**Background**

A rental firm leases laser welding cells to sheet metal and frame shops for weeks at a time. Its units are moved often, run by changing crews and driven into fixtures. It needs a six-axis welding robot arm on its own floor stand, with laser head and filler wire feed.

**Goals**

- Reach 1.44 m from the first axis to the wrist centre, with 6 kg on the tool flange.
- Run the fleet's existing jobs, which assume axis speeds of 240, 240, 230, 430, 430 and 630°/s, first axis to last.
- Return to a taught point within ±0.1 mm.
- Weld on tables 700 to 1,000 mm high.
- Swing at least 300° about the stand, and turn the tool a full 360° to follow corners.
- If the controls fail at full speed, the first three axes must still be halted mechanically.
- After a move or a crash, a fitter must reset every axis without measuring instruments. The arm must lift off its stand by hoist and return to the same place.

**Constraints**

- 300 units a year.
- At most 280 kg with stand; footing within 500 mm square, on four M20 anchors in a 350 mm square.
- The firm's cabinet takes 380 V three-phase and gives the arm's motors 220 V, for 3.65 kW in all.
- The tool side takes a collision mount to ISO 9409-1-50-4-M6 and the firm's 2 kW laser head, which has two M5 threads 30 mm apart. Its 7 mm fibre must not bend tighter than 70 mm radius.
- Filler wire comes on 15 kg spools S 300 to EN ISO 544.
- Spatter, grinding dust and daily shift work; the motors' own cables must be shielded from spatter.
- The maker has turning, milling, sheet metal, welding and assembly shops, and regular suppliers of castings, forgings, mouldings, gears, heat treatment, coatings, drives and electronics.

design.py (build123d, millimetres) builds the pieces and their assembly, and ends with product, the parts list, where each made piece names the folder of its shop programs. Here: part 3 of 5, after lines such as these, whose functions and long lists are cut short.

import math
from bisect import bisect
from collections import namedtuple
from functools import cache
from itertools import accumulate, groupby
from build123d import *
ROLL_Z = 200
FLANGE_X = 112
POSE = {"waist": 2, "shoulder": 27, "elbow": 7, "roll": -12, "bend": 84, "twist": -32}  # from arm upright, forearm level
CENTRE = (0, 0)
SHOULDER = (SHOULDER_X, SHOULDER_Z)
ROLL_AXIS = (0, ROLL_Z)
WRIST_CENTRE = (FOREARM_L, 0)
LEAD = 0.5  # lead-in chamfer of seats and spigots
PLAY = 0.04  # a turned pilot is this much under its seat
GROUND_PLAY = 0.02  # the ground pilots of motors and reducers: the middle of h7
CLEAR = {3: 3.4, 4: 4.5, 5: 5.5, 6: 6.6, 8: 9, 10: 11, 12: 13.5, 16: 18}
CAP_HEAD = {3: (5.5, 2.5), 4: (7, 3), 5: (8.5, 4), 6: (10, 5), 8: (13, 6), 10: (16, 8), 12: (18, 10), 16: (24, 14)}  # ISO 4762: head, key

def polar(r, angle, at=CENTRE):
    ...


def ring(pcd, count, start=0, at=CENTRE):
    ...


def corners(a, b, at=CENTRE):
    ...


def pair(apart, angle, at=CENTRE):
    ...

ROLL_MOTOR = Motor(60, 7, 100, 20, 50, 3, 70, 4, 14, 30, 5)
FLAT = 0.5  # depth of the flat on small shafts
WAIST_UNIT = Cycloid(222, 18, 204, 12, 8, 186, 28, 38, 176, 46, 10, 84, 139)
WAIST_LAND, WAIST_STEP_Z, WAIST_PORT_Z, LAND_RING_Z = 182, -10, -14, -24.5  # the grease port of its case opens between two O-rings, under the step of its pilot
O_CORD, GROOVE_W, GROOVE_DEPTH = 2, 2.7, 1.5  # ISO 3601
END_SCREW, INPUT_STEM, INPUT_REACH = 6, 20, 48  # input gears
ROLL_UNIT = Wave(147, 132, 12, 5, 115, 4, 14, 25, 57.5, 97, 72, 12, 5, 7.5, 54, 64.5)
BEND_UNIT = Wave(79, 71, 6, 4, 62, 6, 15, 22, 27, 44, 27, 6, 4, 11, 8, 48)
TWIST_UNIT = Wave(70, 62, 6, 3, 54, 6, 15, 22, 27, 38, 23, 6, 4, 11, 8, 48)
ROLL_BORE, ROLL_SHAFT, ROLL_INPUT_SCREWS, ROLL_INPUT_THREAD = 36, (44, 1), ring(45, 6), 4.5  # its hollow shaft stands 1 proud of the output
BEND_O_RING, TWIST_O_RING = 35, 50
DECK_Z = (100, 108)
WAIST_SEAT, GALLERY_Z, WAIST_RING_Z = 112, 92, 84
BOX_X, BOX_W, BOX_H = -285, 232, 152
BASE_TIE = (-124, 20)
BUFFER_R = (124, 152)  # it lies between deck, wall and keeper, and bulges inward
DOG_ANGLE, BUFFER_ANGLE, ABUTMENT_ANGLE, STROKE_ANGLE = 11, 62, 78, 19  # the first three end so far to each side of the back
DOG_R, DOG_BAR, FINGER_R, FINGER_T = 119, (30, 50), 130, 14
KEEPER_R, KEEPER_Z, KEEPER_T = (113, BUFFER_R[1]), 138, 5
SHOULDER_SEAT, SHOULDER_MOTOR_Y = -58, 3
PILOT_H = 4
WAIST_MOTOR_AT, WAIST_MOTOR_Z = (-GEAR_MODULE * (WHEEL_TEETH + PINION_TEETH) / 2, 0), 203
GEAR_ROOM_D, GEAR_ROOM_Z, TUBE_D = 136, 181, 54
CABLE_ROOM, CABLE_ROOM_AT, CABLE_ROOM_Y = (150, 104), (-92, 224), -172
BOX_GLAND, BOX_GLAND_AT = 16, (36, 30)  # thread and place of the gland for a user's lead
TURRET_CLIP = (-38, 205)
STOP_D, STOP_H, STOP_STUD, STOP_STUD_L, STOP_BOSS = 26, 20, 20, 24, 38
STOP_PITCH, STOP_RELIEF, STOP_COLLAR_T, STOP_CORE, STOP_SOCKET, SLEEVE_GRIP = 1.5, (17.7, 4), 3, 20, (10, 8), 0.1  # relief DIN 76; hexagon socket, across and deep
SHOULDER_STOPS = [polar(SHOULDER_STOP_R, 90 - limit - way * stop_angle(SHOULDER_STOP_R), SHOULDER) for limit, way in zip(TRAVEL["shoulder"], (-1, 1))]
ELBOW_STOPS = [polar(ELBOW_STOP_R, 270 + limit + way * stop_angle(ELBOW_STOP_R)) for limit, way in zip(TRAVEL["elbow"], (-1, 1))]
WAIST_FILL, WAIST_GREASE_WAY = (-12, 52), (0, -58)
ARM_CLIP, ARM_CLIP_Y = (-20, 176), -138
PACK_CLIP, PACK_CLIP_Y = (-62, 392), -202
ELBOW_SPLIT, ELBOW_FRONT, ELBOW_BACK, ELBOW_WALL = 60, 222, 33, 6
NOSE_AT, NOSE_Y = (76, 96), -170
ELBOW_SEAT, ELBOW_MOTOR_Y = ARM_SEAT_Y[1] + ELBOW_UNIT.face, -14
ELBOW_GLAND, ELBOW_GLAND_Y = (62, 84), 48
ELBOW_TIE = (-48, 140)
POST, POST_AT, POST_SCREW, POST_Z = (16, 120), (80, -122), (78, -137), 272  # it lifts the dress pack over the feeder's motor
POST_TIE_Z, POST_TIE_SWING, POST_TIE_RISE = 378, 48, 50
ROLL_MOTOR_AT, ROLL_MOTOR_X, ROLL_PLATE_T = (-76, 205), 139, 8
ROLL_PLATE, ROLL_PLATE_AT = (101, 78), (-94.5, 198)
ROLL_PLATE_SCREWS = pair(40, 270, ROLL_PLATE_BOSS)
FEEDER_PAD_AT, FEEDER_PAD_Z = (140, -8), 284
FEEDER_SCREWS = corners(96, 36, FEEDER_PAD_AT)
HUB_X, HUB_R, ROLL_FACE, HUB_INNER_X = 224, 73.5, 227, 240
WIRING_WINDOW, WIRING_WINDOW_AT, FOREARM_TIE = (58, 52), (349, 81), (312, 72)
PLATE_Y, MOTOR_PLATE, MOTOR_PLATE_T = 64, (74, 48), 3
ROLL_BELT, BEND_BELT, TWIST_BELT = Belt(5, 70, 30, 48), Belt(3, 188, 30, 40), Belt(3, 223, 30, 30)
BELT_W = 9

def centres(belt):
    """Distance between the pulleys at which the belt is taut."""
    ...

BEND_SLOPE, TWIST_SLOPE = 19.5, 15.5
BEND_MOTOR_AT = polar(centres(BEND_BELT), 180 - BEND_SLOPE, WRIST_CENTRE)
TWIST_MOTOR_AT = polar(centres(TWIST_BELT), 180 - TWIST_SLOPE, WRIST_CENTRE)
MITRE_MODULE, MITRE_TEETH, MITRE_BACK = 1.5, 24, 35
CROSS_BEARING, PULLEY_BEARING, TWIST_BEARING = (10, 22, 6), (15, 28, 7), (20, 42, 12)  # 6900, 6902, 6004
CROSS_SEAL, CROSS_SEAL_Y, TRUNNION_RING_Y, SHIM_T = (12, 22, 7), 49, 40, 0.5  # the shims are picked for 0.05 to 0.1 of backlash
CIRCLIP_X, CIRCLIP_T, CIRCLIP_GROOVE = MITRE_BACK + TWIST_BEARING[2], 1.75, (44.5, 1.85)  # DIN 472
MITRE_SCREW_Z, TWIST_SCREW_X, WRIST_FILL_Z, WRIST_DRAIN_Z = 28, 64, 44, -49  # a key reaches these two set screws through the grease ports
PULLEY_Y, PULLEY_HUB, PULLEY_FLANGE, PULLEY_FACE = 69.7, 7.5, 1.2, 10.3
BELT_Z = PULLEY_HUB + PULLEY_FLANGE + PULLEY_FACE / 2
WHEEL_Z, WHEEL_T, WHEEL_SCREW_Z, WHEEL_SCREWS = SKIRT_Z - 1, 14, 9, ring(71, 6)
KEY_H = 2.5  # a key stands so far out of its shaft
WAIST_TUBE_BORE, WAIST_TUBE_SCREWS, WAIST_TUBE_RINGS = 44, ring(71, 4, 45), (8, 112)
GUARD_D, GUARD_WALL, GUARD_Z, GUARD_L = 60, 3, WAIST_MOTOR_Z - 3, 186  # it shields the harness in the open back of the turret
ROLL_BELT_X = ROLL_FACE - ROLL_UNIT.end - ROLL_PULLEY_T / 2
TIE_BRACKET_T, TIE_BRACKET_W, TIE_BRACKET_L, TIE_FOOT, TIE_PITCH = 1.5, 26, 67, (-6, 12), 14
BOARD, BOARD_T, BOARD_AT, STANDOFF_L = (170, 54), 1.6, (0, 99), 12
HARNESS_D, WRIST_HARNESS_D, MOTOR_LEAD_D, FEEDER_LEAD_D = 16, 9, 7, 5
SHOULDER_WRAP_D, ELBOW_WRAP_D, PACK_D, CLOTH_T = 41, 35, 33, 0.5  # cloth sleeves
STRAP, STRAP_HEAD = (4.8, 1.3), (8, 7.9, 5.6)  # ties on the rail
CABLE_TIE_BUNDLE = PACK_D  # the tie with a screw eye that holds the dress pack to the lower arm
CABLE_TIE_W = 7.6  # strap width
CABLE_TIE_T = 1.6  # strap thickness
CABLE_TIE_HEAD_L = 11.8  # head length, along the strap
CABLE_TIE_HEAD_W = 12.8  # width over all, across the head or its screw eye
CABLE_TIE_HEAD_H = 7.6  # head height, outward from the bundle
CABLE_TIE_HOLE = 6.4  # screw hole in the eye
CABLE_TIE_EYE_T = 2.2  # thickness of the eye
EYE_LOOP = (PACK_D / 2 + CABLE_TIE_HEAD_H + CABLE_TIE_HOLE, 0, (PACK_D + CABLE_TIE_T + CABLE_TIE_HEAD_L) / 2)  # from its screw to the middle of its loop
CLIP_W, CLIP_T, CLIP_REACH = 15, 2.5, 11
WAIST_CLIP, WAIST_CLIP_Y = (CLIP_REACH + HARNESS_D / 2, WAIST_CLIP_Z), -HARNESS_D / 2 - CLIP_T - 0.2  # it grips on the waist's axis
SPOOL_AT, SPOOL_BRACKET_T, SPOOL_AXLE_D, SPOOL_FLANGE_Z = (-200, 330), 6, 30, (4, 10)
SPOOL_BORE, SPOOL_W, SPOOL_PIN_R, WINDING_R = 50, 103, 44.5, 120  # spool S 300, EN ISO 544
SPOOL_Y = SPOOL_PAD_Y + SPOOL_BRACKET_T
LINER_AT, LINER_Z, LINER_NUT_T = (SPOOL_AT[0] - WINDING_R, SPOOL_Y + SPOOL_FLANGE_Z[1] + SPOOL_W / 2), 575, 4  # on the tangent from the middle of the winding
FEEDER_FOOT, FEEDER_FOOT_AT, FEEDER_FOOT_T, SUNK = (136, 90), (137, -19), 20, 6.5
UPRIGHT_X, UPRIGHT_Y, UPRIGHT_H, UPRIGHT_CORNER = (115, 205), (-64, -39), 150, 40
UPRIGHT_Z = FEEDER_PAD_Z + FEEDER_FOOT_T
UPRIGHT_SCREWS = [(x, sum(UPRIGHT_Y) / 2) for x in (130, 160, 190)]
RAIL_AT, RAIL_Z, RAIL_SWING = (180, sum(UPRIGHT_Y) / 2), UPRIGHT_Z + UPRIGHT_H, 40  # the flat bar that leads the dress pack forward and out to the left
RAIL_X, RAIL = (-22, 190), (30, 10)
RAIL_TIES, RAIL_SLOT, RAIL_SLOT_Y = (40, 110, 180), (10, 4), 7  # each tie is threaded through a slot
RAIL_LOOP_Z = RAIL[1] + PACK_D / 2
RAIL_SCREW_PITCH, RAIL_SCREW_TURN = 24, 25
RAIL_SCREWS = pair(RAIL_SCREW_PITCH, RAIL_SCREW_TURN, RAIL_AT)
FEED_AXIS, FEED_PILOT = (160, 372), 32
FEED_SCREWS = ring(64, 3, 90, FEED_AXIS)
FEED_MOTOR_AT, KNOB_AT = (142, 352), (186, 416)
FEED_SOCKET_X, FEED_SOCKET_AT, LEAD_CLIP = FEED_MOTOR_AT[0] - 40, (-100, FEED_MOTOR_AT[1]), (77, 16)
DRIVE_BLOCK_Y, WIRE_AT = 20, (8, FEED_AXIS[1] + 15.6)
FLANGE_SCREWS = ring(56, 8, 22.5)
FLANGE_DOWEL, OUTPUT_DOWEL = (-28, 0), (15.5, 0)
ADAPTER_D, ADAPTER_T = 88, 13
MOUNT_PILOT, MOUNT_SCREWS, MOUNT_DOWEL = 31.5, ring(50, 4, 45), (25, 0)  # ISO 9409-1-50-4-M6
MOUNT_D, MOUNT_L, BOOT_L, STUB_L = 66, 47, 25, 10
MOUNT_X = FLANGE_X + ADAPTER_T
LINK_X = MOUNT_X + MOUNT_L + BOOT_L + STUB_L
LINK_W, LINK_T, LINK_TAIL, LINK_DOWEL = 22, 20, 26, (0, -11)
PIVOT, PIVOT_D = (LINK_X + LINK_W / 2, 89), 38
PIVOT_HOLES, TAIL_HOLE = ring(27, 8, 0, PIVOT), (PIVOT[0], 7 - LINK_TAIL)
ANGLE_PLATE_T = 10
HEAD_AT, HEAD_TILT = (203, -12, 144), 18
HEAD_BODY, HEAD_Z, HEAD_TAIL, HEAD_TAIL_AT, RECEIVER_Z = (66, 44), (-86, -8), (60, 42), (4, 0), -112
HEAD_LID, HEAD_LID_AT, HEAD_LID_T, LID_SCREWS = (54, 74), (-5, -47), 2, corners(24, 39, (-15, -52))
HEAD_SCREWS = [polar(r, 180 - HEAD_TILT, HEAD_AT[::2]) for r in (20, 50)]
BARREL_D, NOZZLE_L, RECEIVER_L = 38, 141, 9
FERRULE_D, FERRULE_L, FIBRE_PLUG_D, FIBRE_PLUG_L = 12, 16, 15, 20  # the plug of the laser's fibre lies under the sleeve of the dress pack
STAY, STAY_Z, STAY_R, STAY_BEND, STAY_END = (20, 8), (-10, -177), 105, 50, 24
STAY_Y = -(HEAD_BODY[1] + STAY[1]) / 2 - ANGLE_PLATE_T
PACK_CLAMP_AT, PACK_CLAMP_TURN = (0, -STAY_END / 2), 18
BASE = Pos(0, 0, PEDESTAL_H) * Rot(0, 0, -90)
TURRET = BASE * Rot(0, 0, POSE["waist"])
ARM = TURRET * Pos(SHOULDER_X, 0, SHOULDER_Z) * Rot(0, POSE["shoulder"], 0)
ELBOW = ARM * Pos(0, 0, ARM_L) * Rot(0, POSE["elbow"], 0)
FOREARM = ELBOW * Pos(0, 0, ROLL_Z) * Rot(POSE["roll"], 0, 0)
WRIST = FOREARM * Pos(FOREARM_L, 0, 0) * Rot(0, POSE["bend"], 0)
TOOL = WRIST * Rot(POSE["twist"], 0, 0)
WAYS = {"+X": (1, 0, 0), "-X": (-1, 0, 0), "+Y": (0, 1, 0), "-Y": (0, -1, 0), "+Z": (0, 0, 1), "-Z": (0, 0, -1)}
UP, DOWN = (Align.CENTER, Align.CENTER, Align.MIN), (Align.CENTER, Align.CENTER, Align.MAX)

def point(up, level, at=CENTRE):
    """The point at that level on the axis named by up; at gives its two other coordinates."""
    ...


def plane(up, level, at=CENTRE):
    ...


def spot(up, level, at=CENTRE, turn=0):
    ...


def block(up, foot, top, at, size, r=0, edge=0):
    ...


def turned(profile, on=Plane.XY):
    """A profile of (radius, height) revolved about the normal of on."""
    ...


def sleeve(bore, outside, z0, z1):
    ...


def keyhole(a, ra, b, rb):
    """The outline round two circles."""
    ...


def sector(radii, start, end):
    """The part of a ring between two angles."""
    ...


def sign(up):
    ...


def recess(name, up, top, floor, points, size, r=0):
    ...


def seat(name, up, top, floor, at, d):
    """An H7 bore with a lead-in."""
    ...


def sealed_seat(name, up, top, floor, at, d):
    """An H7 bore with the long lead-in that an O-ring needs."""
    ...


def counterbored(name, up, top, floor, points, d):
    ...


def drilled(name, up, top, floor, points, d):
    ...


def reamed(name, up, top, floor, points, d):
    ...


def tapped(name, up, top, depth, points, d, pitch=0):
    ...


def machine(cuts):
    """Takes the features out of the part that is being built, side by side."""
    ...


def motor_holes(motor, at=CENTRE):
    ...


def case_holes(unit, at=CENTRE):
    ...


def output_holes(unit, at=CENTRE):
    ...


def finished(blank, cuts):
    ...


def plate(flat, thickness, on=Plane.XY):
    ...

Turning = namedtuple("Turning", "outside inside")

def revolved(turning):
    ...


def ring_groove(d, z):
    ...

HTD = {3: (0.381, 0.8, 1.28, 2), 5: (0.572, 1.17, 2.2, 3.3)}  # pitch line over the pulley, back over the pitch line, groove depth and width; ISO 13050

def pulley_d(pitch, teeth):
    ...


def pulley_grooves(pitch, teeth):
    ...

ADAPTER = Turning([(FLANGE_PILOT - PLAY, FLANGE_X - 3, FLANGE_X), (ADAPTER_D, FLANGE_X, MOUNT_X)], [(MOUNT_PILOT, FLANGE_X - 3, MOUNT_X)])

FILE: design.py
ADAPTER_CUTS = [drilled("flange screws", "+Z", MOUNT_X, FLANGE_X - 1, FLANGE_SCREWS, CLEAR[4]), counterbored("screw heads", "+Z", MOUNT_X, MOUNT_X - 5, FLANGE_SCREWS, 8),
                tapped("mount screws", "+Z", MOUNT_X, ADAPTER_T + 2.5, MOUNT_SCREWS, 6), reamed("dowel", "+Z", MOUNT_X, FLANGE_X - 0.5, [MOUNT_DOWEL], 6),
                reamed("flange dowel", "+Z", MOUNT_X, FLANGE_X - 0.5, [FLANGE_DOWEL], 4)]


def make_tool_adapter():
    return finished(revolved(ADAPTER), ADAPTER_CUTS)


STOP_PIN = Turning([(STOP_STUD, -STOP_STUD_L, 0), (STOP_D, 0, STOP_COLLAR_T), (STOP_CORE, STOP_COLLAR_T, STOP_H)], [])
STOP_PIN_HOLE = drilled("socket", "+Z", STOP_H, STOP_H - STOP_SOCKET[1] - 2, [CENTRE], STOP_SOCKET[0])


def make_stop_pin():
    with BuildPart() as pin:
        add(revolved(STOP_PIN))
        add(sleeve(STOP_RELIEF[0], STOP_D, -STOP_RELIEF[1], 0), mode=Mode.SUBTRACT)
        machine([STOP_PIN_HOLE])
        add(hexagon(STOP_SOCKET[0] + 0.1, STOP_H - STOP_SOCKET[1], STOP_H), mode=Mode.SUBTRACT)
    return pin.part


STOP_SLEEVE = Turning([(STOP_D, STOP_COLLAR_T, STOP_H)], [(STOP_CORE - SLEEVE_GRIP, STOP_COLLAR_T, STOP_H)])


def make_stop_sleeve():
    return revolved(STOP_SLEEVE)


# Milled pieces


def stop_dog_blank():
    with BuildSketch() as flat:
        Polygon(*[(r, side * r * math.tan(math.radians(DOG_ANGLE))) for side in (-1, 1) for r in (DOG_R, DOG_R + DOG_BAR[0])[::-side]], align=None)
    return plate(flat.sketch, DOG_BAR[1])


# The keeper lies over the dog's ledge; the turret's lug passes just over its shoulders, and so keeps it from tipping
STOP_DOG_CUTS = [recess("shoulders", "+Z", DOG_BAR[1], KEEPER_Z + KEEPER_T - DECK_Z[1], pair(FINGER_T + 28, 90, (DOG_R + DOG_BAR[0] / 2, 0)), (48, 28), 7.5),
                 recess("ledge", "+Z", DOG_BAR[1], KEEPER_Z - 0.5 - DECK_Z[1], [(FINGER_R - 10, 0)], (20, 72), 7.5)]


def make_stop_dog():
    return finished(stop_dog_blank(), STOP_DOG_CUTS)


def make_waist_buffer():
    half = (BUFFER_ANGLE - DOG_ANGLE) / 2
    with BuildSketch() as flat:
        add(sector(BUFFER_R, -half, half))
        fillet(flat.vertices(), 2)
    return plate(flat.sketch, KEEPER_Z - DECK_Z[1])


def roll_motor_plate_blank():
    return block("+X", ROLL_MOTOR_X, ROLL_MOTOR_X + ROLL_PLATE_T, ROLL_PLATE_AT, ROLL_PLATE, 10)

ROLL_MOTOR_PLATE_CUTS = [seat("motor pilot", "-X", ROLL_MOTOR_X, ROLL_MOTOR_X + ROLL_PLATE_T + 0.5, ROLL_MOTOR_AT, ROLL_MOTOR.pilot),
                         tapped("motor screws", "-X", ROLL_MOTOR_X, ROLL_PLATE_T + 1.5, motor_holes(ROLL_MOTOR, ROLL_MOTOR_AT), ROLL_MOTOR.screw),
                         tapped("housing screws", "-X", ROLL_MOTOR_X, ROLL_PLATE_T + 2, ROLL_PLATE_SCREWS, 6)]


def make_roll_motor_plate():
    return finished(roll_motor_plate_blank(), ROLL_MOTOR_PLATE_CUTS)


def feeder_foot_blank():
    return block("+Z", FEEDER_PAD_Z, UPRIGHT_Z, FEEDER_FOOT_AT, FEEDER_FOOT)


FEEDER_FOOT_CUTS = [drilled("screw holes", "-Z", FEEDER_PAD_Z, UPRIGHT_Z + 0.5, FEEDER_SCREWS + UPRIGHT_SCREWS, CLEAR[6]),
                    counterbored("upright screw heads", "-Z", FEEDER_PAD_Z, FEEDER_PAD_Z + SUNK, UPRIGHT_SCREWS, 11),
                    counterbored("foot screw heads", "+Z", UPRIGHT_Z, UPRIGHT_Z - SUNK, FEEDER_SCREWS, 11),
                    tapped("lead clip screw", "+Z", UPRIGHT_Z, 12, [LEAD_CLIP], 6)]


def make_feeder_foot():
    return finished(feeder_foot_blank(), FEEDER_FOOT_CUTS)


def feeder_upright_blank():
    rear, front = UPRIGHT_X
    with BuildPart() as upright:
        with BuildSketch(plane("-Y", UPRIGHT_Y[1])):  # the dress pack passes over its cut corner
            Polygon((rear, UPRIGHT_Z), (front, UPRIGHT_Z), (front, RAIL_Z), (rear + UPRIGHT_CORNER, RAIL_Z), (rear, RAIL_Z - UPRIGHT_CORNER), align=None)
        extrude(amount=UPRIGHT_Y[1] - UPRIGHT_Y[0])
    return upright.part


FEEDER_UPRIGHT_CUTS = [seat("gear motor pilot", "-Y", UPRIGHT_Y[0], UPRIGHT_Y[1] + 0.5, FEED_AXIS, FEED_PILOT),
                       drilled("feeder screws", "-Y", UPRIGHT_Y[0], UPRIGHT_Y[1] + 0.5, FEED_SCREWS, CLEAR[6]),
                       tapped("foot screws", "-Z", UPRIGHT_Z, 17, UPRIGHT_SCREWS, 6),
                       tapped("rail screws", "+Z", RAIL_Z, 15, RAIL_SCREWS, 6)]


def make_feeder_upright():
    return finished(feeder_upright_blank(), FEEDER_UPRIGHT_CUTS)


def tool_link_blank():
    with BuildPart() as link:
        with BuildSketch(Plane.XZ) as side:
            with Locations((PIVOT[0], (PIVOT[1] - LINK_TAIL) / 2)):
                RectangleRounded(LINK_W, PIVOT[1] + LINK_TAIL, 1.5)
            with Locations(PIVOT):
                Circle(PIVOT_D / 2)
            fillet(side.vertices().sort_by_distance((PIVOT[0], PIVOT[1] - PIVOT_D / 2, 0))[:2], 10)
        extrude(amount=LINK_T / 2, both=True)
    return link.part


TOOL_LINK_CUTS = [drilled("angle holes", "-Y", -LINK_T / 2, LINK_T / 2 + 0.5, [*PIVOT_HOLES, TAIL_HOLE], CLEAR[4]), drilled("pivot", "-Y", -LINK_T / 2, LINK_T / 2 + 0.5, [PIVOT], CLEAR[6]),
                  drilled("mount screw", "-X", LINK_X, LINK_X + LINK_W + 0.5, [CENTRE], CLEAR[8]), reamed("dowel", "-X", LINK_X, LINK_X + LINK_W + 0.5, [LINK_DOWEL], 4)]


def make_tool_link():
    return finished(tool_link_blank(), TOOL_LINK_CUTS)


def angle_plate_flat():
    with BuildSketch() as flat:
        knee = polar((PIVOT[0] - HEAD_AT[0]) / math.cos(math.radians(HEAD_TILT)), -HEAD_TILT, HEAD_AT[::2])  # on the beam's axis
        add(keyhole(PIVOT, PIVOT_D / 2, knee, PIVOT_D / 2))
        add(keyhole(knee, 13, HEAD_SCREWS[1], 13))
        fillet(flat.vertices().sort_by_distance((*HEAD_AT[::2], 0)).filter_by(lambda v: abs(v.Y - knee[1]) > 1)[:2], 6)
    return flat.sketch


ANGLE_PLATE_CUTS = [tapped("pivot", "-Y", LINK_T / 2, ANGLE_PLATE_T + 2, [PIVOT], 6), tapped("angle screws", "-Y", LINK_T / 2, ANGLE_PLATE_T + 1.5, PIVOT_HOLES[::4], 4),
                    drilled("head screws", "-Y", LINK_T / 2, LINK_T / 2 + ANGLE_PLATE_T + 0.5, HEAD_SCREWS, CLEAR[5])]


def make_angle_plate():
    return finished(plate(angle_plate_flat(), ANGLE_PLATE_T, plane("-Y", LINK_T / 2 + ANGLE_PLATE_T)), ANGLE_PLATE_CUTS)


RAIL_HOLES = pair(RAIL_SCREW_PITCH, RAIL_SCREW_TURN - RAIL_SWING)
PACK_RAIL_CUTS = [drilled("screw holes", "+Z", RAIL[1], -0.5, RAIL_HOLES, CLEAR[6]), counterbored("screw heads", "+Z", RAIL[1], RAIL[1] - SUNK, RAIL_HOLES, 11),
                  recess("slots for the ties", "+Z", RAIL[1], -0.5, [(x, RAIL_SLOT_Y) for x in RAIL_TIES], RAIL_SLOT, 1.6)]


def pack_rail_blank():
    return block("+X", *RAIL_X, (0, RAIL[1] / 2), RAIL)


def make_pack_rail():
    return finished(pack_rail_blank(), PACK_RAIL_CUTS)


# Bought units and standard parts, each about its z axis


def hexagon(across, z0, z1):
    with BuildPart() as part:
        with BuildSketch(Plane.XY.offset(z0)):
            RegularPolygon(across / 2, 6, major_radius=False)
        extrude(amount=z1 - z0)
    return part.part


def holes(d, z0, z1, places):
    with Locations(*[(*at, z0) for at in places]):
        Cylinder(d / 2, z1 - z0, align=UP, mode=Mode.SUBTRACT)


@cache
def make_screw(d, length):
    head, key = CAP_HEAD[d]
    with BuildPart() as screw:
        add(turned([(0, -length), (0.4 * d, -length), (d / 2, 0.1 * d - length), (d / 2, 0), (head / 2, 0), (head / 2, 0.9 * d), (0.45 * head, d), (0, d)]))
        add(hexagon(key, 0.45 * d, d), mode=Mode.SUBTRACT)
    return screw.part


SEMS_WASHER = {4: (9, 0.8), 5: (10, 1), 6: (12, 1.6)}  # ISO 10673, normal series: diameter, thickness


@cache
def make_sems_screw(d, length):
    outside, thickness = SEMS_WASHER[d]
    with BuildPart() as screw:
        add(make_screw(d, length))
        Cylinder(outside / 2, thickness, align=DOWN)
    return screw.part


@cache
def make_set_screw(d, length):
    with BuildPart() as screw:
        add(turned([(0, -length), (0.38 * d, -length), (d / 2, 0.12 * d - length), (d / 2, 0), (0, 0)]))
        add(hexagon(d / 2, -d / 2, 0), mode=Mode.SUBTRACT)
    return screw.part


def make_washer(bore, outside, thickness):
    return sleeve(bore, outside, 0, thickness)


def make_inner_ring(bore, outside, width):
    r, big = bore / 2, bore / 2 + 0.16 * (outside - bore)
    return turned([(r, 0.3), (r + 0.3, 0), (big, 0), (big, width), (r + 0.3, width), (r, width - 0.3)])


def make_outer_ring(bore, outside, width):
    return sleeve(bore + 0.32 * (outside - bore) + 0.6, outside, 0, width)


def make_o_ring(bore):
    with BuildPart() as o_ring:
        Torus((bore + O_CORD) / 2, O_CORD / 2)
    return o_ring.part


def make_shaft_seal(shaft, outside, width):
    r, big = shaft / 2, outside / 2
    return turned([(r + 1, 0), (big, 0), (big, width), (big - 1.5, width), (big - 1.5, 1.5), (r + 2.5, 1.5), (r + 2.5, width - 1), (r + 0.8, width - 1), (r, width - 2), (r, width - 2.5)])


def make_grease_plug():
    with BuildPart() as plug:
        add(turned([(0, -8), (5, -8), (5, 0), (7, 0), (7, 3), (0, 3)]))
        add(hexagon(5, -2, 3), mode=Mode.SUBTRACT)
    return plug.part


GLAND_H = 26


def make_gland(thread, bore, dome_d):
    with BuildPart() as gland:
        add(turned([(0, -10), (thread / 2, -10), (thread / 2, 0), (dome_d / 2, 0), (dome_d / 2, GLAND_H - 4), (dome_d / 2 - 2.5, GLAND_H), (0, GLAND_H)]))
        add(hexagon(dome_d + 1, 0, 6))
        Hole(bore / 2)
    return gland.part


def make_wrap_fitting():
    """Its dome nut grips the cloth; the wires go on through the thread."""
    with BuildPart() as fitting:
        add(make_gland(32, 26, ELBOW_WRAP_D + 7))
        holes(ELBOW_WRAP_D, 4, GLAND_H, [CENTRE])
    return fitting.part


def make_box_gland():
    with BuildPart() as gland:
        add(turned([(0, -5), (BOX_GLAND / 2, -5), (BOX_GLAND / 2, 0), (7.5, 0), (7.5, 13), (8.8, 13), (8.8, 17), (7.5, 20), (5.2, 21), (4.5, 21), (4.5, 23), (0, 23)]))
        for heights in ((0, 5), (6, 13)):
            add(hexagon(18, *heights))
    return gland.part


def make_dust_bush():
    r, lip = GUARD_D / 2 - GUARD_WALL, HARNESS_D / 2 + 0.5
    return turned([(lip, 0), (r - 3, 0), (r - 3, -8), (r - 1, -8), (r, -6), (r, 0), (GUARD_D / 2, 0), (GUARD_D / 2, 2), (lip, 1.5)])


def make_edge_bush():
    r = (WAIST_TUBE_BORE + 1) / 2
    with BuildPart() as bush:
        add(turned([(r - 3, -10), (r - 1, -10), (r, -8), (r, 0), (r + 5, 0), (r + 5, 4), (r - 3, 4)]))
        fillet(bush.edges().group_by(Axis.Z)[-1].sort_by(SortBy.LENGTH)[0], 3.5)
    return bush.part


def make_circlip():
    r = CIRCLIP_GROOVE[0] / 2
    with BuildPart() as circlip:
        with BuildSketch():
            Circle(r)
            with Locations((0, -0.8)):
                Circle(r - 3.3, mode=Mode.SUBTRACT)
            with Locations(*[polar(r - 3.2, -90 + side * 20) for side in (1, -1)]):
                Circle(2.7)
                Circle(1.25, mode=Mode.SUBTRACT)
            Rectangle(7, 2 * r, align=(Align.CENTER, Align.MAX), mode=Mode.SUBTRACT)
        extrude(amount=CIRCLIP_T)
    return circlip.part


def make_clip(d):
    """A rubber-lined P-clip: its screw on the origin, the bundle along y."""
    with BuildPart() as clip:
        with BuildSketch(Plane.XZ):
            with Locations((-8, 0)):
                Rectangle(8 + CLIP_REACH + d / 2, 2, align=Align.MIN)
            with Locations((CLIP_REACH + d / 2, d / 2 + CLIP_T + 0.2)):
                Circle(d / 2 + CLIP_T)
                Circle(d / 2, mode=Mode.SUBTRACT)
        extrude(amount=CLIP_W / 2, both=True)
        holes(6.4, 0, 2, [CENTRE])
    return clip.part


def make_cable_tie_tie():
    r = CABLE_TIE_BUNDLE / 2
    with BuildPart() as tie:
        with Locations((-r - CABLE_TIE_T / 2, 0, -r - CABLE_TIE_HEAD_H / 2)):
            Box(CABLE_TIE_HEAD_L, CABLE_TIE_HEAD_W, CABLE_TIE_HEAD_H)
            fillet(tie.edges().filter_by(Axis.Z), CABLE_TIE_HEAD_L / 5)
            fillet(tie.faces().sort_by(Axis.Z)[0].edges(), CABLE_TIE_T / 3)
            Box(CABLE_TIE_T * 2, CABLE_TIE_W + 0.6, CABLE_TIE_HEAD_H, mode=Mode.SUBTRACT)  # the slot for the tail
            Box(CABLE_TIE_T, CABLE_TIE_W, CABLE_TIE_HEAD_H)  # the tail, cut flush
        with BuildSketch(Plane.XZ):  # the strap leaves the head sideways and comes back down into it
            Circle(r + CABLE_TIE_T)
            with Locations((-(r + CABLE_TIE_T) / 2, -(r + CABLE_TIE_T) / 2)):
                Rectangle(r + CABLE_TIE_T, r + CABLE_TIE_T)
            Circle(r, mode=Mode.SUBTRACT)
            with Locations((-r / 2, -r / 2)):
                Rectangle(r, r, mode=Mode.SUBTRACT)
        extrude(amount=CABLE_TIE_W / 2, both=True)
        if CABLE_TIE_HOLE:  # the screw eye below the head, its back flush with the head's side, so that the tail runs along the wall
            with BuildSketch(Plane((-r - CABLE_TIE_T / 2 - CABLE_TIE_HEAD_L / 2, 0, -r - CABLE_TIE_HEAD_H - CABLE_TIE_HOLE), (0, 1, 0), (1, 0, 0))):
                Circle(CABLE_TIE_HOLE)
                with Locations((0, CABLE_TIE_HOLE / 2 + 0.5)):
                    Rectangle(1.4 * CABLE_TIE_HOLE, CABLE_TIE_HOLE + 1)
                Circle(CABLE_TIE_HOLE / 2, mode=Mode.SUBTRACT)
            extrude(amount=CABLE_TIE_EYE_T)
    return tie.part


def make_rail_tie():
    """It is threaded through its slot, and goes round the near edge of the rail and the dress pack."""
    (wide, thick), r, middle = STRAP, PACK_D / 2, (0, RAIL_LOOP_Z)
    near, far = -RAIL[0] / 2, RAIL_SLOT_Y - thick / 2
    with BuildSketch() as room:
        with BuildLine():
            ends = polar(r, 188, middle), polar(r, -45, middle)
            ThreePointArc(ends[1], polar(r, 90, middle), ends[0])
            Polyline(ends[0], (near, RAIL[1]), (near, 0), (far, 0), (far, RAIL[1] + thick + 0.2), ends[1])
        make_face()
    with BuildPart() as tie:
        with BuildSketch(Plane.YZ):
            add(room.sketch)
            offset(amount=thick)
            add(room.sketch, mode=Mode.SUBTRACT)
        extrude(amount=wide / 2, both=True)
        add(block("+Z", RAIL_LOOP_Z + r, RAIL_LOOP_Z + r + STRAP_HEAD[2], CENTRE, STRAP_HEAD[1::-1], 1.5))
    return tie.part


def make_post():
    with BuildPart() as post:
        add(revolved(Turning([(6, -9, 0), (POST[0], 0, POST[1])], [])))
        holes(6, POST[1] - 14, POST[1], [CENTRE])
    return post.part


SPOOL_NUT_Z, SPOOL_NUT_L, SPOOL_BRAKE_Z = SPOOL_FLANGE_Z[1] + SPOOL_W, 16, 100


def make_spool_axle():
    with BuildPart() as axle:
        add(revolved(Turning([(SPOOL_BORE, 0, SPOOL_FLANGE_Z[0]), (SPOOL_AXLE_D, SPOOL_FLANGE_Z[0], SPOOL_BRAKE_Z), (SPOOL_AXLE_D + 8, SPOOL_BRAKE_Z, SPOOL_NUT_Z + 6)], [])))
        add(hexagon(19, SPOOL_NUT_Z, SPOOL_NUT_Z + SPOOL_NUT_L))  # sets the brake's spring
        holes(12, 0, 24, [CENTRE])
    return axle.part


def make_spool_hub():
    back, face = SPOOL_FLANGE_Z
    end = SPOOL_NUT_Z + SPOOL_NUT_L + 3
    with BuildPart() as hub:
        add(revolved(Turning([(110, back, face), (SPOOL_BORE, face, end)], [(SPOOL_AXLE_D + 0.2, back, SPOOL_BRAKE_Z), (SPOOL_AXLE_D + 10, SPOOL_BRAKE_Z, end)])))
        add(block("+Z", face, face + 14, (SPOOL_PIN_R, 0), 9, edge=1.5))  # drive pin
    return hub.part


def make_spool_nut():
    with BuildPart() as nut:
        add(revolved(Turning([(84, 0, SPOOL_NUT_L)], [(SPOOL_BORE, 0, SPOOL_NUT_L)])))
        holes(20, 4, SPOOL_NUT_L, ring(90, 8))
    return nut.part


def make_hexagon_nut(thread, across, length):
    with BuildPart() as nut:
        add(hexagon(across, 0, length))
        Hole(thread / 2)
    return nut.part


def make_dowel(d, length):
    return revolved(Turning([(d, 0, length)], []))


def socket_pins(s):
    return [(7 * (i - (s.columns - 1) / 2), 7 * (j - (s.rows - 1) / 2)) for i in range(s.columns) for j in range(s.rows)]


def make_socket(s):
    long, wide = s.cutout
    with BuildPart() as socket:
        add(block("+Z", 0, 4, CENTRE, (s.screws[0] + 10, wide + 8), 4))
        add(block("+Z", 4, 27, CENTRE, (long + 8, wide + 8), 5))
        add(block("-Z", 0, -12, CENTRE, (long - 1, wide - 1), 2))
        add(block("+Z", 15, 27, CENTRE, (long + 1, wide + 1), 3), mode=Mode.SUBTRACT)
        holes(CLEAR[4], 0, 4, corners(*s.screws))
        holes(2.5, 8, 15, socket_pins(s))
        with Locations(*[Location((x, 0, 17), (90, 0, 0)) for x in (-18, 18)]):  # pins of the locking levers
            Cylinder(3, 51)
    return socket.part


def motor_sockets(m):
    """How far the mouths of the power and encoder sockets lie from the axis, and their heights."""
    return m.square / 2 + (14 if m.square > 60 else 4.5), (20 - m.body, -m.body - m.cap / 2)


@cache
def make_servo_case(m):
    reach, heights = motor_sockets(m)
    room, end = 0.25 * m.square, -m.body - m.cap
    with BuildPart() as case:
        add(block("-Z", 0, -m.flange, CENTRE, (m.square, m.square), 0.13 * m.square))
        for top, bottom, side in ((-m.flange, -m.body, m.square - 2), (-m.flange, -2 * m.flange, m.square), (-0.62 * m.body, -m.body, m.square)):  # stator, end shield, brake
            with BuildSketch(Plane.XY.offset(top)):
                Rectangle(side, side)
                Rectangle(*[m.pcd - CAP_HEAD[m.screw][0] - 1.5] * 2, rotation=45, mode=Mode.INTERSECT)
            extrude(amount=bottom - top)
        add(block("-Z", -m.body, end, CENTRE, 0.8 * m.square, edge=0.06 * m.square))  # encoder
        add(revolved(Turning([(m.pilot - GROUND_PLAY, -1, m.pilot_h)], [])))
        for z, d in zip(heights, (20, 14)):
            add(block("+X", 0, reach, (0, z), d) if m.square > 60 else block("+X", 0, reach + 4.5, (0, z), (14, 13), 1.5))
        add(turned([(0, m.pilot_h), (m.shaft / 2 + 0.05, m.pilot_h), (m.shaft / 2 + 0.05, -2 * m.flange), (room, -2 * m.flange), (room, -0.62 * m.body), (m.shaft / 2 + 0.05, -0.62 * m.body),
                    (m.shaft / 2 + 0.05, -0.78 * m.body), (1.3 * room, -0.78 * m.body), (1.3 * room, -0.78 * m.body - 5), (m.shaft / 2 + 0.05, -0.78 * m.body - 5),
                    (m.shaft / 2 + 0.05, -m.body), (1.2 * room, -m.body), (1.2 * room, end + 4), (0, end + 4)]), mode=Mode.SUBTRACT)
        holes(CLEAR[m.screw], -m.flange, 0, motor_holes(m))
    return case.part


@cache
def make_servo_rotor(m):
    room = 0.25 * m.square
    with BuildPart() as rotor:
        add(revolved(Turning([(m.shaft, -m.body - 8, m.shaft_l)], [])))
        add(block("-Z", -2 * m.flange - 0.3, 0.3 - 0.62 * m.body, CENTRE, 2 * room - 1))  # magnets
        add(block("-Z", -0.78 * m.body - 0.3, -0.78 * m.body - 4.7, CENTRE, 2.5 * room))  # brake disc
        add(block("-Z", -m.body - 5, -m.body - 7, CENTRE, 2 * room))  # code disc
        if m.key:
            add(block("+X", 0, m.shaft / 2 + KEY_H, (0, m.shaft_l / 2 + 3), (m.key, m.shaft_l - 10), m.key / 2 - 0.1))
            holes(END_SCREW, m.shaft_l - 16, m.shaft_l, [CENTRE])
        else:
            add(block("+X", m.shaft / 2 - FLAT, m.shaft, (0, m.shaft_l / 2 + 4), (m.shaft, m.shaft_l)), mode=Mode.SUBTRACT)
    return rotor.part


def make_cycloid_case(u, hole):
    pilot = [(WAIST_LAND - GROUND_PLAY, -u.back, WAIST_STEP_Z), (u.body - GROUND_PLAY, WAIST_STEP_Z, 0)] if u is WAIST_UNIT else [(u.body - GROUND_PLAY, -u.back, 0)]
    with BuildPart() as case:
        add(revolved(Turning([*pilot, (u.od, 0, u.flange), (u.body - 2, u.flange, u.front)], [(u.carrier + 0.1, -u.back, u.front)])))
        add(sleeve(u.carrier - 6, u.carrier + 1, -8, 8))  # pin ring, between the main bearings
        add(ring_groove(u.body, -5), mode=Mode.SUBTRACT)
        holes(hole, 0, u.flange, case_holes(u))
        if u is WAIST_UNIT:
            add(ring_groove(WAIST_LAND, LAND_RING_Z), mode=Mode.SUBTRACT)
            add(block("+Y", 0, u.od, (0, WAIST_PORT_Z), 6), mode=Mode.SUBTRACT)
    return case.part


def make_cycloid_carrier(u, bolts):
    with BuildPart() as carrier:
        add(revolved(Turning([(u.carrier - GROUND_PLAY, -u.back - 2, u.face)], [])))
        add(sleeve(u.carrier - 6.4, u.carrier + 1, -8.1, 8.1), mode=Mode.SUBTRACT)
        add(sleeve(u.o_ring + O_CORD - GROOVE_W, u.o_ring + O_CORD + GROOVE_W, u.face - GROOVE_DEPTH, u.face), mode=Mode.SUBTRACT)
        if u is WAIST_UNIT:
            holes(CLEAR[u.out_screw], -u.back - 2, u.face, bolts)
            machine([sealed_seat("guide tube bore", "-Z", -u.back - 2, u.face, CENTRE, TUBE_D)])
            add(sleeve(u.carrier - 6, u.carrier + 1, WAIST_PORT_Z - 4, WAIST_PORT_Z + 4), mode=Mode.SUBTRACT)  # the grease's way through the gearing to the lower main bearing
            add(block("-Y", WAIST_GREASE_WAY[1], -u.od, (0, WAIST_PORT_Z), 6), mode=Mode.SUBTRACT)
            holes(8, WAIST_PORT_Z - 4, u.face, [WAIST_GREASE_WAY])
            holes(u.hub + 0.1, 9.9, u.face, [CENTRE])
            holes(4, -u.back - 2, 8 - u.back, WAIST_TUBE_SCREWS)
        else:
            holes(u.out_screw, u.face - 18, u.face, bolts)
            holes(u.hub + 2, -u.back - 2, -6, [CENTRE])
            holes(INPUT_STEM + 0.1, -6, u.face, [CENTRE])
            holes(8, -u.back - 2, u.face, ring(u.hub + 14, 3))  # the grease's way along the cranks
    return carrier.part


def make_centre_gear():
    top = WHEEL_Z + PILOT_H - WAIST_SEAT
    with BuildPart() as gear:
        add(revolved(Turning([(WAIST_UNIT.hub - PLAY, 10, top)], [(TUBE_D + 4, 10, top)])))
        holes(5, top - 13, top, WHEEL_SCREWS)
    return gear.part


def make_input_gear(u, m, reach):
    """Its bore ends on z = 0, where the motor's shaft does."""
    with BuildPart() as gear:
        add(revolved(Turning([(u.hub, m.pilot_h + 2 - m.shaft_l, 4), (INPUT_STEM, 4, reach)], [(m.shaft, m.pilot_h + 2 - m.shaft_l, 0), (CLEAR[END_SCREW], 0, reach)])))
        Box(m.shaft / 2 + KEY_H + 0.3, m.key, m.shaft_l, align=(Align.MIN, Align.CENTER, Align.MAX), mode=Mode.SUBTRACT)
    return gear.part


def wave_shaft(u):
    return ROLL_SHAFT[0] if u is ROLL_UNIT else u.shaft


def make_wave_case(u):
    with BuildPart() as case:
        add(revolved(Turning([(u.body - GROUND_PLAY, -u.back, -u.seat), (u.od, -u.seat, -u.flange), (u.body - GROUND_PLAY, -u.flange, -u.front)],
                             [(wave_shaft(u) + 0.1, -u.back, 3 - u.back), (u.out + 0.1, 3 - u.back, -u.front)])))
        holes(CLEAR[u.screw], -u.seat, -u.flange, case_holes(u))
    return case.part


def make_wave_output(u):
    with BuildPart() as output:
        add(revolved(Turning([(u.out - GROUND_PLAY, 3.1 - u.back, 0)], [])))
        holes(u.out - 2, -u.back, -u.flange, [CENTRE])  # flexspline cup
        holes(u.out_screw, -u.out_thread, 0, output_holes(u))
        if u is ROLL_UNIT:
            holes(wave_shaft(u) + 0.1, -u.back, 0, [CENTRE])
        if u is BEND_UNIT:
            add(sleeve(BEND_O_RING + O_CORD - GROOVE_W, BEND_O_RING + O_CORD + GROOVE_W, -GROOVE_DEPTH, 0), mode=Mode.SUBTRACT)
        if u is TWIST_UNIT:
            holes(3 + GROUND_PLAY, -4.5, 0, [OUTPUT_DOWEL])
    return output.part


def make_wave_input(u):
    with BuildPart() as shaft:
        add(block("+Z", 3.1 - u.back, 10 - u.back, CENTRE, u.out - 2.2))  # wave generator
        if u is ROLL_UNIT:
            add(revolved(Turning([(u.shaft - PLAY, -u.end, -u.back - 0.5), (wave_shaft(u), -u.back - 0.5, ROLL_SHAFT[1])], [])))
            holes(ROLL_BORE, -u.end, ROLL_SHAFT[1], [CENTRE])
            holes(4, -u.end, ROLL_INPUT_THREAD - u.end, ROLL_INPUT_SCREWS)
        else:
            add(revolved(Turning([(u.shaft, -u.end, 5 - u.back)], [])))
            add(block("+X", u.shaft / 2 - FLAT, u.shaft, (0, -u.back - 16), (u.shaft, 30)), mode=Mode.SUBTRACT)
    return shaft.part


@cache
def make_pulley(pitch, teeth, bore, key=0):
    d, face = pulley_d(pitch, teeth), PULLEY_HUB + PULLEY_FLANGE
    with BuildPart() as pulley:
        add(block("+Z", face, face + PULLEY_FACE, CENTRE, d))
        extrude(pulley_grooves(pitch, teeth), amount=2 * BELT_Z, mode=Mode.SUBTRACT)
        for z in (PULLEY_HUB, face + PULLEY_FACE):
            add(block("+Z", z, z + PULLEY_FLANGE, CENTRE, round(d + 4)))
        Cylinder(bore / 2 + 6 + key / 2, PULLEY_HUB, align=UP)
        Hole(bore / 2)
        if key:
            Box(bore / 2 + KEY_H + 0.3, key, 2 * BELT_Z, align=(Align.MIN, Align.CENTER, Align.MIN), mode=Mode.SUBTRACT)
        add(block("+X", 0, d, (0, PULLEY_HUB / 2), 4), mode=Mode.SUBTRACT)
    return pulley.part


def belt_path(belt):
    """Pitch radii, distance of the axes, slant and length of the straight runs."""
    r1, r2, far = belt.small * belt.pitch / math.tau, belt.large * belt.pitch / math.tau, centres(belt)
    slant = math.asin((r1 - r2) / far)
    return r1, r2, far, slant, far * math.cos(slant)


def belt_point(belt, s, h):
    """The point s along the belt, clockwise from the top of the motor's pulley, and h outside the pitch line."""
    r1, r2, far, a, run = belt_path(belt)
    wrap = r2 * (math.pi - 2 * a)
    if s < run:
        return (r1 + h) * math.sin(a) + s * math.cos(a), (r1 + h) * math.cos(a) - s * math.sin(a)
    if s < run + wrap:
        return polar(r2 + h, 90 - math.degrees(a + (s - run) / r2), (far, 0))
    if (s := s - run - wrap) < run:
        return far + (r2 + h) * math.sin(a) - s * math.cos(a), -(r2 + h) * math.cos(a) - s * math.sin(a)
    return polar(r1 + h, math.degrees(a - (s - run) / r1) - 90)


def pulley_turns(belt):
    """How both pulleys stand when the belt's teeth lie in their grooves."""
    r1, r2, _, slant, run = belt_path(belt)
    return 90 - math.degrees(slant) + 180 / belt.small, 90 - math.degrees(slant + (belt.pitch / 2 - run) % belt.pitch / r2)


def make_belt(belt):
    r1, r2, far, a, _ = belt_path(belt)
    land, back, deep, wide = HTD[belt.pitch]
    tooth = [(-0.46 * wide, -land), (-0.2 * wide, -land - 0.88 * deep), (0.2 * wide, -land - 0.88 * deep), (0.46 * wide, -land)]
    with BuildPart() as part:
        with BuildSketch():
            add(keyhole(CENTRE, r1 + back, (far, 0), r2 + back))
            inside = [belt_point(belt, (k + 0.5) * belt.pitch + s, h) for k in range(belt.teeth) for s, h in tooth]
            add(Face(Wire.make_polygon(inside[::-1])), mode=Mode.SUBTRACT, clean=False)
        extrude(amount=BELT_W, clean=False)
    return part.part


@cache
def make_mitre_gear():
    m, r, face = MITRE_MODULE, MITRE_MODULE * MITRE_TEETH / 2, 0.72
    flank = [(0.93, -1.5), (0.88, -0.6), (0.73, 0), (0.53, 0.5), (0.28, 1)]  # half the thickness and the height, in modules
    heel = [Vector(r + h * m / math.sqrt(2), side * w * m, r - h * m / math.sqrt(2)) for side in (1, -1) for w, h in flank[::side]]
    tooth = Solid.make_loft([Wire.make_polygon(heel), Wire.make_polygon([p * face for p in heel])], ruled=True)
    root = (r - 1.25 * m / math.sqrt(2), r + 1.25 * m / math.sqrt(2))
    toe, bore = (root[0] * (face - 0.01), root[1] * (face - 0.01)), CROSS_BEARING[0] / 2
    with BuildPart() as gear:
        add(turned([(bore, toe[1]), toe, (root[0] * 1.01, root[1] * 1.01), (14.5, 22), (11, 22), (11, MITRE_BACK - SHIM_T), (bore, MITRE_BACK - SHIM_T)]))
        with PolarLocations(0, MITRE_TEETH):
            add(tooth)
        add(block("+X", 0, r, (0, MITRE_SCREW_Z), 4), mode=Mode.SUBTRACT)
    return gear.part


def make_mount_body():
    with BuildPart() as body:
        add(revolved(Turning([(MOUNT_PILOT - PLAY, -PILOT_H, 0), (MOUNT_D, 0, MOUNT_L)], [])))
        holes(CLEAR[6], 0, 10, MOUNT_SCREWS)
        holes(11, 10, MOUNT_L, MOUNT_SCREWS)
        holes(6 + PLAY, 0, 8, [MOUNT_DOWEL])
    return body.part


SWITCH_BOX_Z = 40


def make_mount_boot():
    r, end = MOUNT_D / 2, MOUNT_L + BOOT_L
    with BuildPart() as boot:
        add(block("+Z", 8, MOUNT_L + 2, (0, r), (24, 8)))
        add(block("+Z", 8, SWITCH_BOX_Z, (0, r + 4), (26, 22), 4, 3))  # switch
        holes(MOUNT_D, 0, MOUNT_L, [CENTRE])
        add(turned([(0, MOUNT_L), (r + 1, MOUNT_L), (r + 1, end - 9), (r - 1, end - 3), (r - 6, end), (17, end), (16, end + STUB_L), (0, end + STUB_L)]))
        holes(11, MOUNT_L, end, MOUNT_SCREWS)
        holes(8, end + STUB_L - 16, end + STUB_L, [CENTRE])
        holes(4, end + STUB_L - 8, end + STUB_L, [LINK_DOWEL])
    return boot.part


HEAD = Plane(HEAD_AT, x_dir=point("+Y", 0, polar(1, 90 - HEAD_TILT)), z_dir=point("+Y", 0, polar(1, -HEAD_TILT)))
HEAD_HOLES = [tuple(HEAD.to_local_coords(Vector(point("+Y", LINK_T / 2, at))))[::2] for at in HEAD_SCREWS]
RECEIVER_MOUTH = RECEIVER_Z - RECEIVER_L
PLUG_TAIL = RECEIVER_MOUTH - FIBRE_PLUG_L
WATER_PORTS, UNION_L = [("-Z", RECEIVER_Z, at) for at in corners(17, 29)], 15  # two circuits: fibre connector and lenses
GAS_PORT, NIPPLE_MOUTH = ("-X", -HEAD_BODY[0] / 2, (8, -42)), (9, 0, 7)
HEAD_CLIP = ("-X", -HEAD_BODY[0] / 2, (-11, -78))
AIR_PORT = ("+Y", HEAD_TAIL[1] / 2, (26, -93))  # for a cross jet; plugged
DRAWER_SCREWS = [("+X", 33, (8, -2)), ("+X", 35, (8, -61)), ("+X", 36, (8, -97))]  # they lock the drawers of cover glass, focusing lens and collimator
WINDOW_PLATE, WINDOW_PLATE_AT = (30, 26), (4, -20)
GUIDE_THREAD, GUIDE_BOSS = 8, (84, 98)
GUIDE_SWING, GUIDE_ANGLE, GUIDE_L = -60, 20, 118  # the filler wire runs straight through its guide to the beam, past the far side of the head
WIRE_GUIDE = Pos(0, 0, NOZZLE_L + 11) * Rot(0, 0, GUIDE_SWING) * Rot(0, 180 - GUIDE_ANGLE, 0)


STAY_CENTRE = (0, STAY_Y - STAY_R, STAY_Z[1])
STAY_TIP = Pos(STAY_CENTRE) * Rot(-STAY_BEND, 0, 0) * Pos(0, STAY_R, 0)
STAY_CUTS = [drilled("head screws", "-Y", STAY_Y - STAY[1] / 2, STAY_Y + STAY[1] / 2 + 0.5, HEAD_HOLES, CLEAR[5])]
STAY_TIP_CUTS = [tapped("clamp screw", "+Y", STAY[1] / 2, STAY[1] + 2, [PACK_CLAMP_AT], 6)]


def make_fibre_stay():
    with BuildPart() as tip:
        add(block("-Z", 0, -STAY_END, CENTRE, STAY))
        machine(STAY_TIP_CUTS)
    with BuildPart() as stay:
        add(block("-Z", *STAY_Z, (0, STAY_Y), STAY))
        revolve(stay.faces().sort_by(Axis.Z)[0], Axis(STAY_CENTRE, WAYS["-X"]), STAY_BEND)
        add(STAY_TIP * tip.part)
        machine(STAY_CUTS)
    return stay.part


def make_head_body():
    side, (rear, front) = HEAD_BODY[1] / 2, HEAD_Z
    with BuildPart() as body:
        add(block("+Z", rear, front, CENTRE, HEAD_BODY))
        chamfer(body.edges().filter_by(Axis.Z).group_by(Axis.X)[-1], 7)
        fillet(body.edges().filter_by(Axis.Z).group_by(Axis.X)[0], 1)
        add(block("-Z", rear, RECEIVER_Z, HEAD_TAIL_AT, HEAD_TAIL, 3, 1))  # collimator
        add(block("-Z", RECEIVER_Z, RECEIVER_Z - 6, (23, 0), (16, 32), 3, 1))  # end of the wobble motor
        add(block("+Y", side, side + HEAD_LID_T, HEAD_LID_AT, HEAD_LID, 1.5, 0.5))
        for up, level, (_, z) in DRAWER_SCREWS[1:]:  # fronts of the drawers
            add(block(up, level - 4, level, (0, z), (28, 16), 2, 0.5))
        for at in ((-12, -93), (6, -96)):  # adjusters of the mirror
            add(block("+Y", 0, side + 5, at, 7, edge=1))
        machine([counterbored("lid screws", "+Y", side + HEAD_LID_T, side - 6, LID_SCREWS, 3), counterbored("mounting threads", "-Y", -side, 10 - side, HEAD_HOLES, 5),
                 counterbored("barrel thread", "+Z", front, front - 10, [CENTRE], 24), counterbored("receiver thread", "-Z", RECEIVER_Z, RECEIVER_Z + 10, [CENTRE], 16),
                 *[counterbored("port", up, level, level - sign(up) * 5.5, [at], 5) for up, level, at in (*WATER_PORTS, GAS_PORT, AIR_PORT)],
                 *[counterbored("drawer screw", up, level, level - 8, [at], 4) for up, level, at in DRAWER_SCREWS[1:]], counterbored("clip thread", *HEAD_CLIP[:2], HEAD_CLIP[1] + 12, HEAD_CLIP[2:], 6)])
    return body.part


def make_head_window():
    """The bare plate over the mirror's service opening."""
    top = -HEAD_BODY[0] / 2
    return finished(block("-X", top, top - 6, WINDOW_PLATE_AT, WINDOW_PLATE, 2, 1), [counterbored("sockets", "-X", top - 6, top - 4, corners(20, 16, WINDOW_PLATE_AT), 3)])

def make_head_barrel():
    r, front, (up, level, at) = BARREL_D / 2, HEAD_Z[1], DRAWER_SCREWS[0]
    with BuildPart() as barrel:
        add(block("+Z", front, 11, (level - 11, 0), (22, 34), 2, 1))  # drawer of the cover glass
        with BuildSketch(Plane.XZ):
            with BuildLine():
                Polyline((11, 61), (8, 61), (8, 50), (7, 50), (9, front - 8), (12, front - 8), (12, front), (r + 1.5, front), (r + 1.5, front + 4), (r, front + 4), (r, 40))
                TangentArc((r, 40), (11, 61), tangent=(0, 1))
            make_face()
        revolve(axis=Axis.Z)
        machine([counterbored("drawer screw", up, level, level - 8, [at], 4)])
    return barrel.part


def make_head_collar():
    with BuildPart() as collar:
        add(turned([(5, 53), (8, 53), (8, 61), (11, 61), (11, 76), (9.5, 76), (9.5, 80), (11, 80), (11, 86), (6, 86), (6, 94), (4, 94)]))
        add(Rot(0, 0, GUIDE_SWING) * block("+Z", 62, 72, (20, 0), (26, 12), 2))
        add(WIRE_GUIDE * block("+Z", *GUIDE_BOSS, CENTRE, 13))
        add(WIRE_GUIDE * block("+Z", 70, GUIDE_L, CENTRE, GUIDE_THREAD), mode=Mode.SUBTRACT)
    return collar.part


def make_wire_guide():
    return turned([(0.9, 14), (1.5, 14), (1.5, 80), (GUIDE_THREAD / 2, 80), (GUIDE_THREAD / 2, GUIDE_BOSS[1]), (6, GUIDE_BOSS[1]), (6, GUIDE_L), (0.9, GUIDE_L)])


def make_head_nozzle():
    return turned([(6, 86), (9, 86), (9, 116), (7, 126), (4, 129), (4, 134), (2, NOZZLE_L), (1, NOZZLE_L), (2, 126), (6, 116)])


def make_head_receiver():
    z, r = RECEIVER_Z, FERRULE_D / 2
    return turned([(r, z + 8), (8, z + 8), (8, z), (9, z), (9, z - 2), (10, z - 2), (10, RECEIVER_MOUTH + 1), (9, RECEIVER_MOUTH), (r + LEAD, RECEIVER_MOUTH), (r, RECEIVER_MOUTH + LEAD)])


def make_fibre_plug():
    return revolved(Turning([(FIBRE_PLUG_D - 5, PLUG_TAIL, PLUG_TAIL + 4), (FIBRE_PLUG_D, PLUG_TAIL + 10, RECEIVER_MOUTH), (FERRULE_D - GROUND_PLAY, RECEIVER_MOUTH, RECEIVER_MOUTH + FERRULE_L)], []))


def make_water_union():
    with BuildPart() as union:
        add(revolved(Turning([(5, -4, 0), (7.5, 0, 6), (10, 6, UNION_L)], [(2.5, -4, UNION_L)])))
        add(hexagon(9, 0, 4) - Cylinder(1.25, 10, mode=Mode.PRIVATE))
    return union.part


def make_air_plug():
    with BuildPart() as plug:
        add(hexagon(8, 0, 4))
        Cylinder(5 / 2, 4, align=DOWN)
    return plug.part


def make_drawer_screw():
    return revolved(Turning([(4, -6, 0), (6, 0, 3), (9, 3, 8)], []))


def make_lid_screw():
    with BuildPart() as screw:
        add(turned([(0, -6), (1.15, -6), (1.5, -5.65), (1.5, 0), (2.85, 0), (2.85, 0.25), (2.6, 0.65), (1.2, 1.65), (0, 1.65)]))
        add(hexagon(2, 0.6, 1.65), mode=Mode.SUBTRACT)
    return screw.part


def make_head_nipple():
    with BuildPart() as nipple:
        add(hexagon(9, 0, 3))
        add(block("+Z", 3, 11.5, CENTRE, 9, edge=1))
        add(block("+X", 0, NIPPLE_MOUTH[0], NIPPLE_MOUTH[1:], 7.5))
        Cylinder(5 / 2, 4, align=DOWN)
    return nipple.part


def make_feeder_motor():
    y = UPRIGHT_Y[0]
    with BuildPart() as motor:
        extrude(plane("-Y", y) * keyhole(FEED_AXIS, 42, FEED_MOTOR_AT, 38), amount=24, dir=(0, -1, 0))
        fillet(motor.faces().sort_by(Axis.Y)[0].edges(), 5)
        add(block("-Y", y, -135, FEED_MOTOR_AT, 60))
        add(block("-Y", -130, -200, FEED_MOTOR_AT, 66, edge=9))
        for at in pair(36, 35, FEED_MOTOR_AT):  # heads of the tie screws
            add(block("-Y", -199, -202.5, at, 7, edge=1.5))
        add(block("-X", FEED_MOTOR_AT[0], FEED_SOCKET_X, FEED_SOCKET_AT, 12))  # socket M12, EN 61076-2-101
        add(block("+Y", y, y + 6, FEED_AXIS, FEED_PILOT - PLAY, edge=LEAD))
        machine([counterbored("shaft", "+Y", y + 6, y - 20, [FEED_AXIS], 10.1), counterbored("threads", "+Y", y, y - 14, FEED_SCREWS, 6)])
    return motor.part


def make_feed_roll():
    y = WIRE_AT[0]
    return turned([(0, UPRIGHT_Y[0] - 19.9), (5, UPRIGHT_Y[0] - 19.9), (5, y - 6), (15, y - 6), (15, y - 0.6), (14.4, y), (15, y + 0.6), (15, y + 6), (0, y + 6)])


def make_feeder_block():
    with BuildPart() as drive:
        add(block("+Y", UPRIGHT_Y[1], DRIVE_BLOCK_Y, (FEED_AXIS[0], 390), (98, 84), 8, 3))
        add(block("+Y", UPRIGHT_Y[1], DRIVE_BLOCK_Y - 2, (FEED_AXIS[0] + 30, UPRIGHT_Z + 26), (20, 52), 2))  # leg
        add(block("+X", 95, 222, WIRE_AT, 14, edge=2))  # wire inlet and outlet
        machine([counterbored("roll room", "+Y", DRIVE_BLOCK_Y, UPRIGHT_Y[1], [FEED_AXIS], 34), counterbored("screw heads", "+Y", DRIVE_BLOCK_Y, UPRIGHT_Y[1] + 10, FEED_SCREWS, 11),
                 counterbored("screws", "+Y", DRIVE_BLOCK_Y, UPRIGHT_Y[1], FEED_SCREWS, CLEAR[6]), counterbored("wire way", "+X", 222, 95, [WIRE_AT], 2),
                 counterbored("knob thread", "+Y", DRIVE_BLOCK_Y, DRIVE_BLOCK_Y - 16, [KNOB_AT], 6)])
    return drive.part


def make_feeder_lever():
    with BuildPart() as lever:
        add(block("+Z", 432, 446, (170, -12), (66, 44), 5, 3))
        add(block("+Z", 402, 442, (186, DRIVE_BLOCK_Y - 2), (24, 28), 3))
        add(block("+Z", 390, 432, (186, 0), (30, 2 * DRIVE_BLOCK_Y)), mode=Mode.SUBTRACT)
        machine([counterbored("knob spindle", "+Y", DRIVE_BLOCK_Y + 12, DRIVE_BLOCK_Y, [KNOB_AT], 6.2)])
    return lever.part


def make_pressure_knob():
    return turned([(0, -24), (3, -24), (3, 0), (7, 0), (7, 10), (12, 12), (13, 50), (10, 55), (0, 55)])


# Frames of the drives. Rotors and pulleys stand so that teeth lie in grooves
ROLL_SLOPE = math.degrees(math.atan2(ROLL_Z - ROLL_MOTOR_AT[1], -ROLL_MOTOR_AT[0]))
ROLL_TURNS, BEND_TURNS, TWIST_TURNS = ([slope + turn for turn in pulley_turns(belt)] for belt, slope in ((ROLL_BELT, ROLL_SLOPE), (BEND_BELT, -BEND_SLOPE), (TWIST_BELT, TWIST_SLOPE)))
BELT_Y = PULLEY_Y + BELT_Z - BELT_W / 2
WAIST_REDUCER = TURRET * spot("+Z", WAIST_SEAT)
WAIST_SERVO = TURRET * spot("-Z", WAIST_MOTOR_Z, WAIST_MOTOR_AT, -90)
WAIST_ROTOR = TURRET * spot("-Z", WAIST_MOTOR_Z, WAIST_MOTOR_AT)
PINION = TURRET * spot("+Z", WHEEL_Z, WAIST_MOTOR_AT)
SHOULDER_REDUCER = TURRET * spot("-Y", SHOULDER_SEAT, SHOULDER)
SHOULDER_SERVO = TURRET * spot("-Y", SHOULDER_MOTOR_Y, SHOULDER, 180)
ELBOW_REDUCER = ELBOW * spot("-Y", ELBOW_SEAT)
ELBOW_SERVO = ELBOW * spot("-Y", ELBOW_MOTOR_Y, CENTRE, 90)
ROLL_SERVO = ELBOW * spot("+X", ROLL_MOTOR_X, ROLL_MOTOR_AT, 90)
ROLL_MOTOR_PULLEY = ELBOW * spot("-X", ROLL_BELT_X + BELT_Z, ROLL_MOTOR_AT, -ROLL_TURNS[0])
ROLL_INPUT = ELBOW * spot("+X", ROLL_FACE, ROLL_AXIS, ROLL_TURNS[1])
BEND_SERVO = FOREARM * spot("-Y", -PLATE_Y, BEND_MOTOR_AT, 90)
TWIST_SERVO = FOREARM * spot("+Y", PLATE_Y, TWIST_MOTOR_AT, -90)
BEND_PULLEYS = [FOREARM * spot("-Y", -PULLEY_Y, at, turn) for at, turn in zip((BEND_MOTOR_AT, WRIST_CENTRE), BEND_TURNS)]
TWIST_PULLEYS = [FOREARM * spot("+Y", PULLEY_Y, at, turn) for at, turn in zip((TWIST_MOTOR_AT, WRIST_CENTRE), TWIST_TURNS)]
CROSS = FOREARM * spot("+Y", 0, WRIST_CENTRE, TWIST_TURNS[1])
TWIST_INPUT = WRIST * spot("+X", 0, CENTRE, -4.5 * 360 / MITRE_TEETH + POSE["bend"] - TWIST_TURNS[1])  # its set screws face the drain port
LASER_HEAD = TOOL * HEAD.location
BOARD_X = BOX_X + STANDOFF_L
SPOOL = TURRET * spot("+Y", SPOOL_Y, SPOOL_AT, 90)

# Clips, glands and fittings
TIE_BRACKETS = [FOREARM * spot("+Y", -PLATE_Y - TIE_BRACKET_T, FOREARM_TIE), BASE * spot("+Z", 0, BASE_TIE, -90), ELBOW * spot("-X", ELBOW_SPLIT, ELBOW_TIE, -90)]
WAIST_GRIP = TURRET * spot("+Y", WAIST_CLIP_Y, WAIST_CLIP, 180)
WRAP_GRIPS = [TURRET * spot("-Y", CABLE_ROOM_Y, TURRET_CLIP, 90), ARM * spot("-Y", ARM_CLIP_Y, ARM_CLIP, 180)]
CABLE_BOX = TURRET * Pos(*point("+Y", CABLE_ROOM_Y, CABLE_ROOM_AT))
EYE_TIE = ARM * spot("-Y", PACK_CLIP_Y, PACK_CLIP, 180) * Plane(EYE_LOOP, x_dir=WAYS["+Z"], z_dir=WAYS["+X"]).location
POST_TIE = ELBOW * spot("+Z", POST_TIE_Z, POST_AT, POST_TIE_SWING) * Rot(0, -POST_TIE_RISE, 0)
LEAD_GRIP = ELBOW * spot("+Z", UPRIGHT_Z, LEAD_CLIP, 180)
STOPS = [TURRET * spot("-Y", SHOULDER_SEAT, at) for at in SHOULDER_STOPS] + [ELBOW * spot("-Y", ELBOW_SEAT, at) for at in ELBOW_STOPS]
GUARD = TURRET * spot("+Z", GUARD_Z, CENTRE, 180)
PACK_RAIL = ELBOW * spot("+Z", RAIL_Z, RAIL_AT, RAIL_SWING)
NOSE_GLAND = ELBOW * spot("-Y", NOSE_Y, NOSE_AT)
MOTOR_GLAND = ELBOW * spot("+Y", ELBOW_GLAND_Y, ELBOW_GLAND)
LINER_FITTING = TURRET * spot("+Z", LINER_Z + SPOOL_BRACKET_T, LINER_AT)
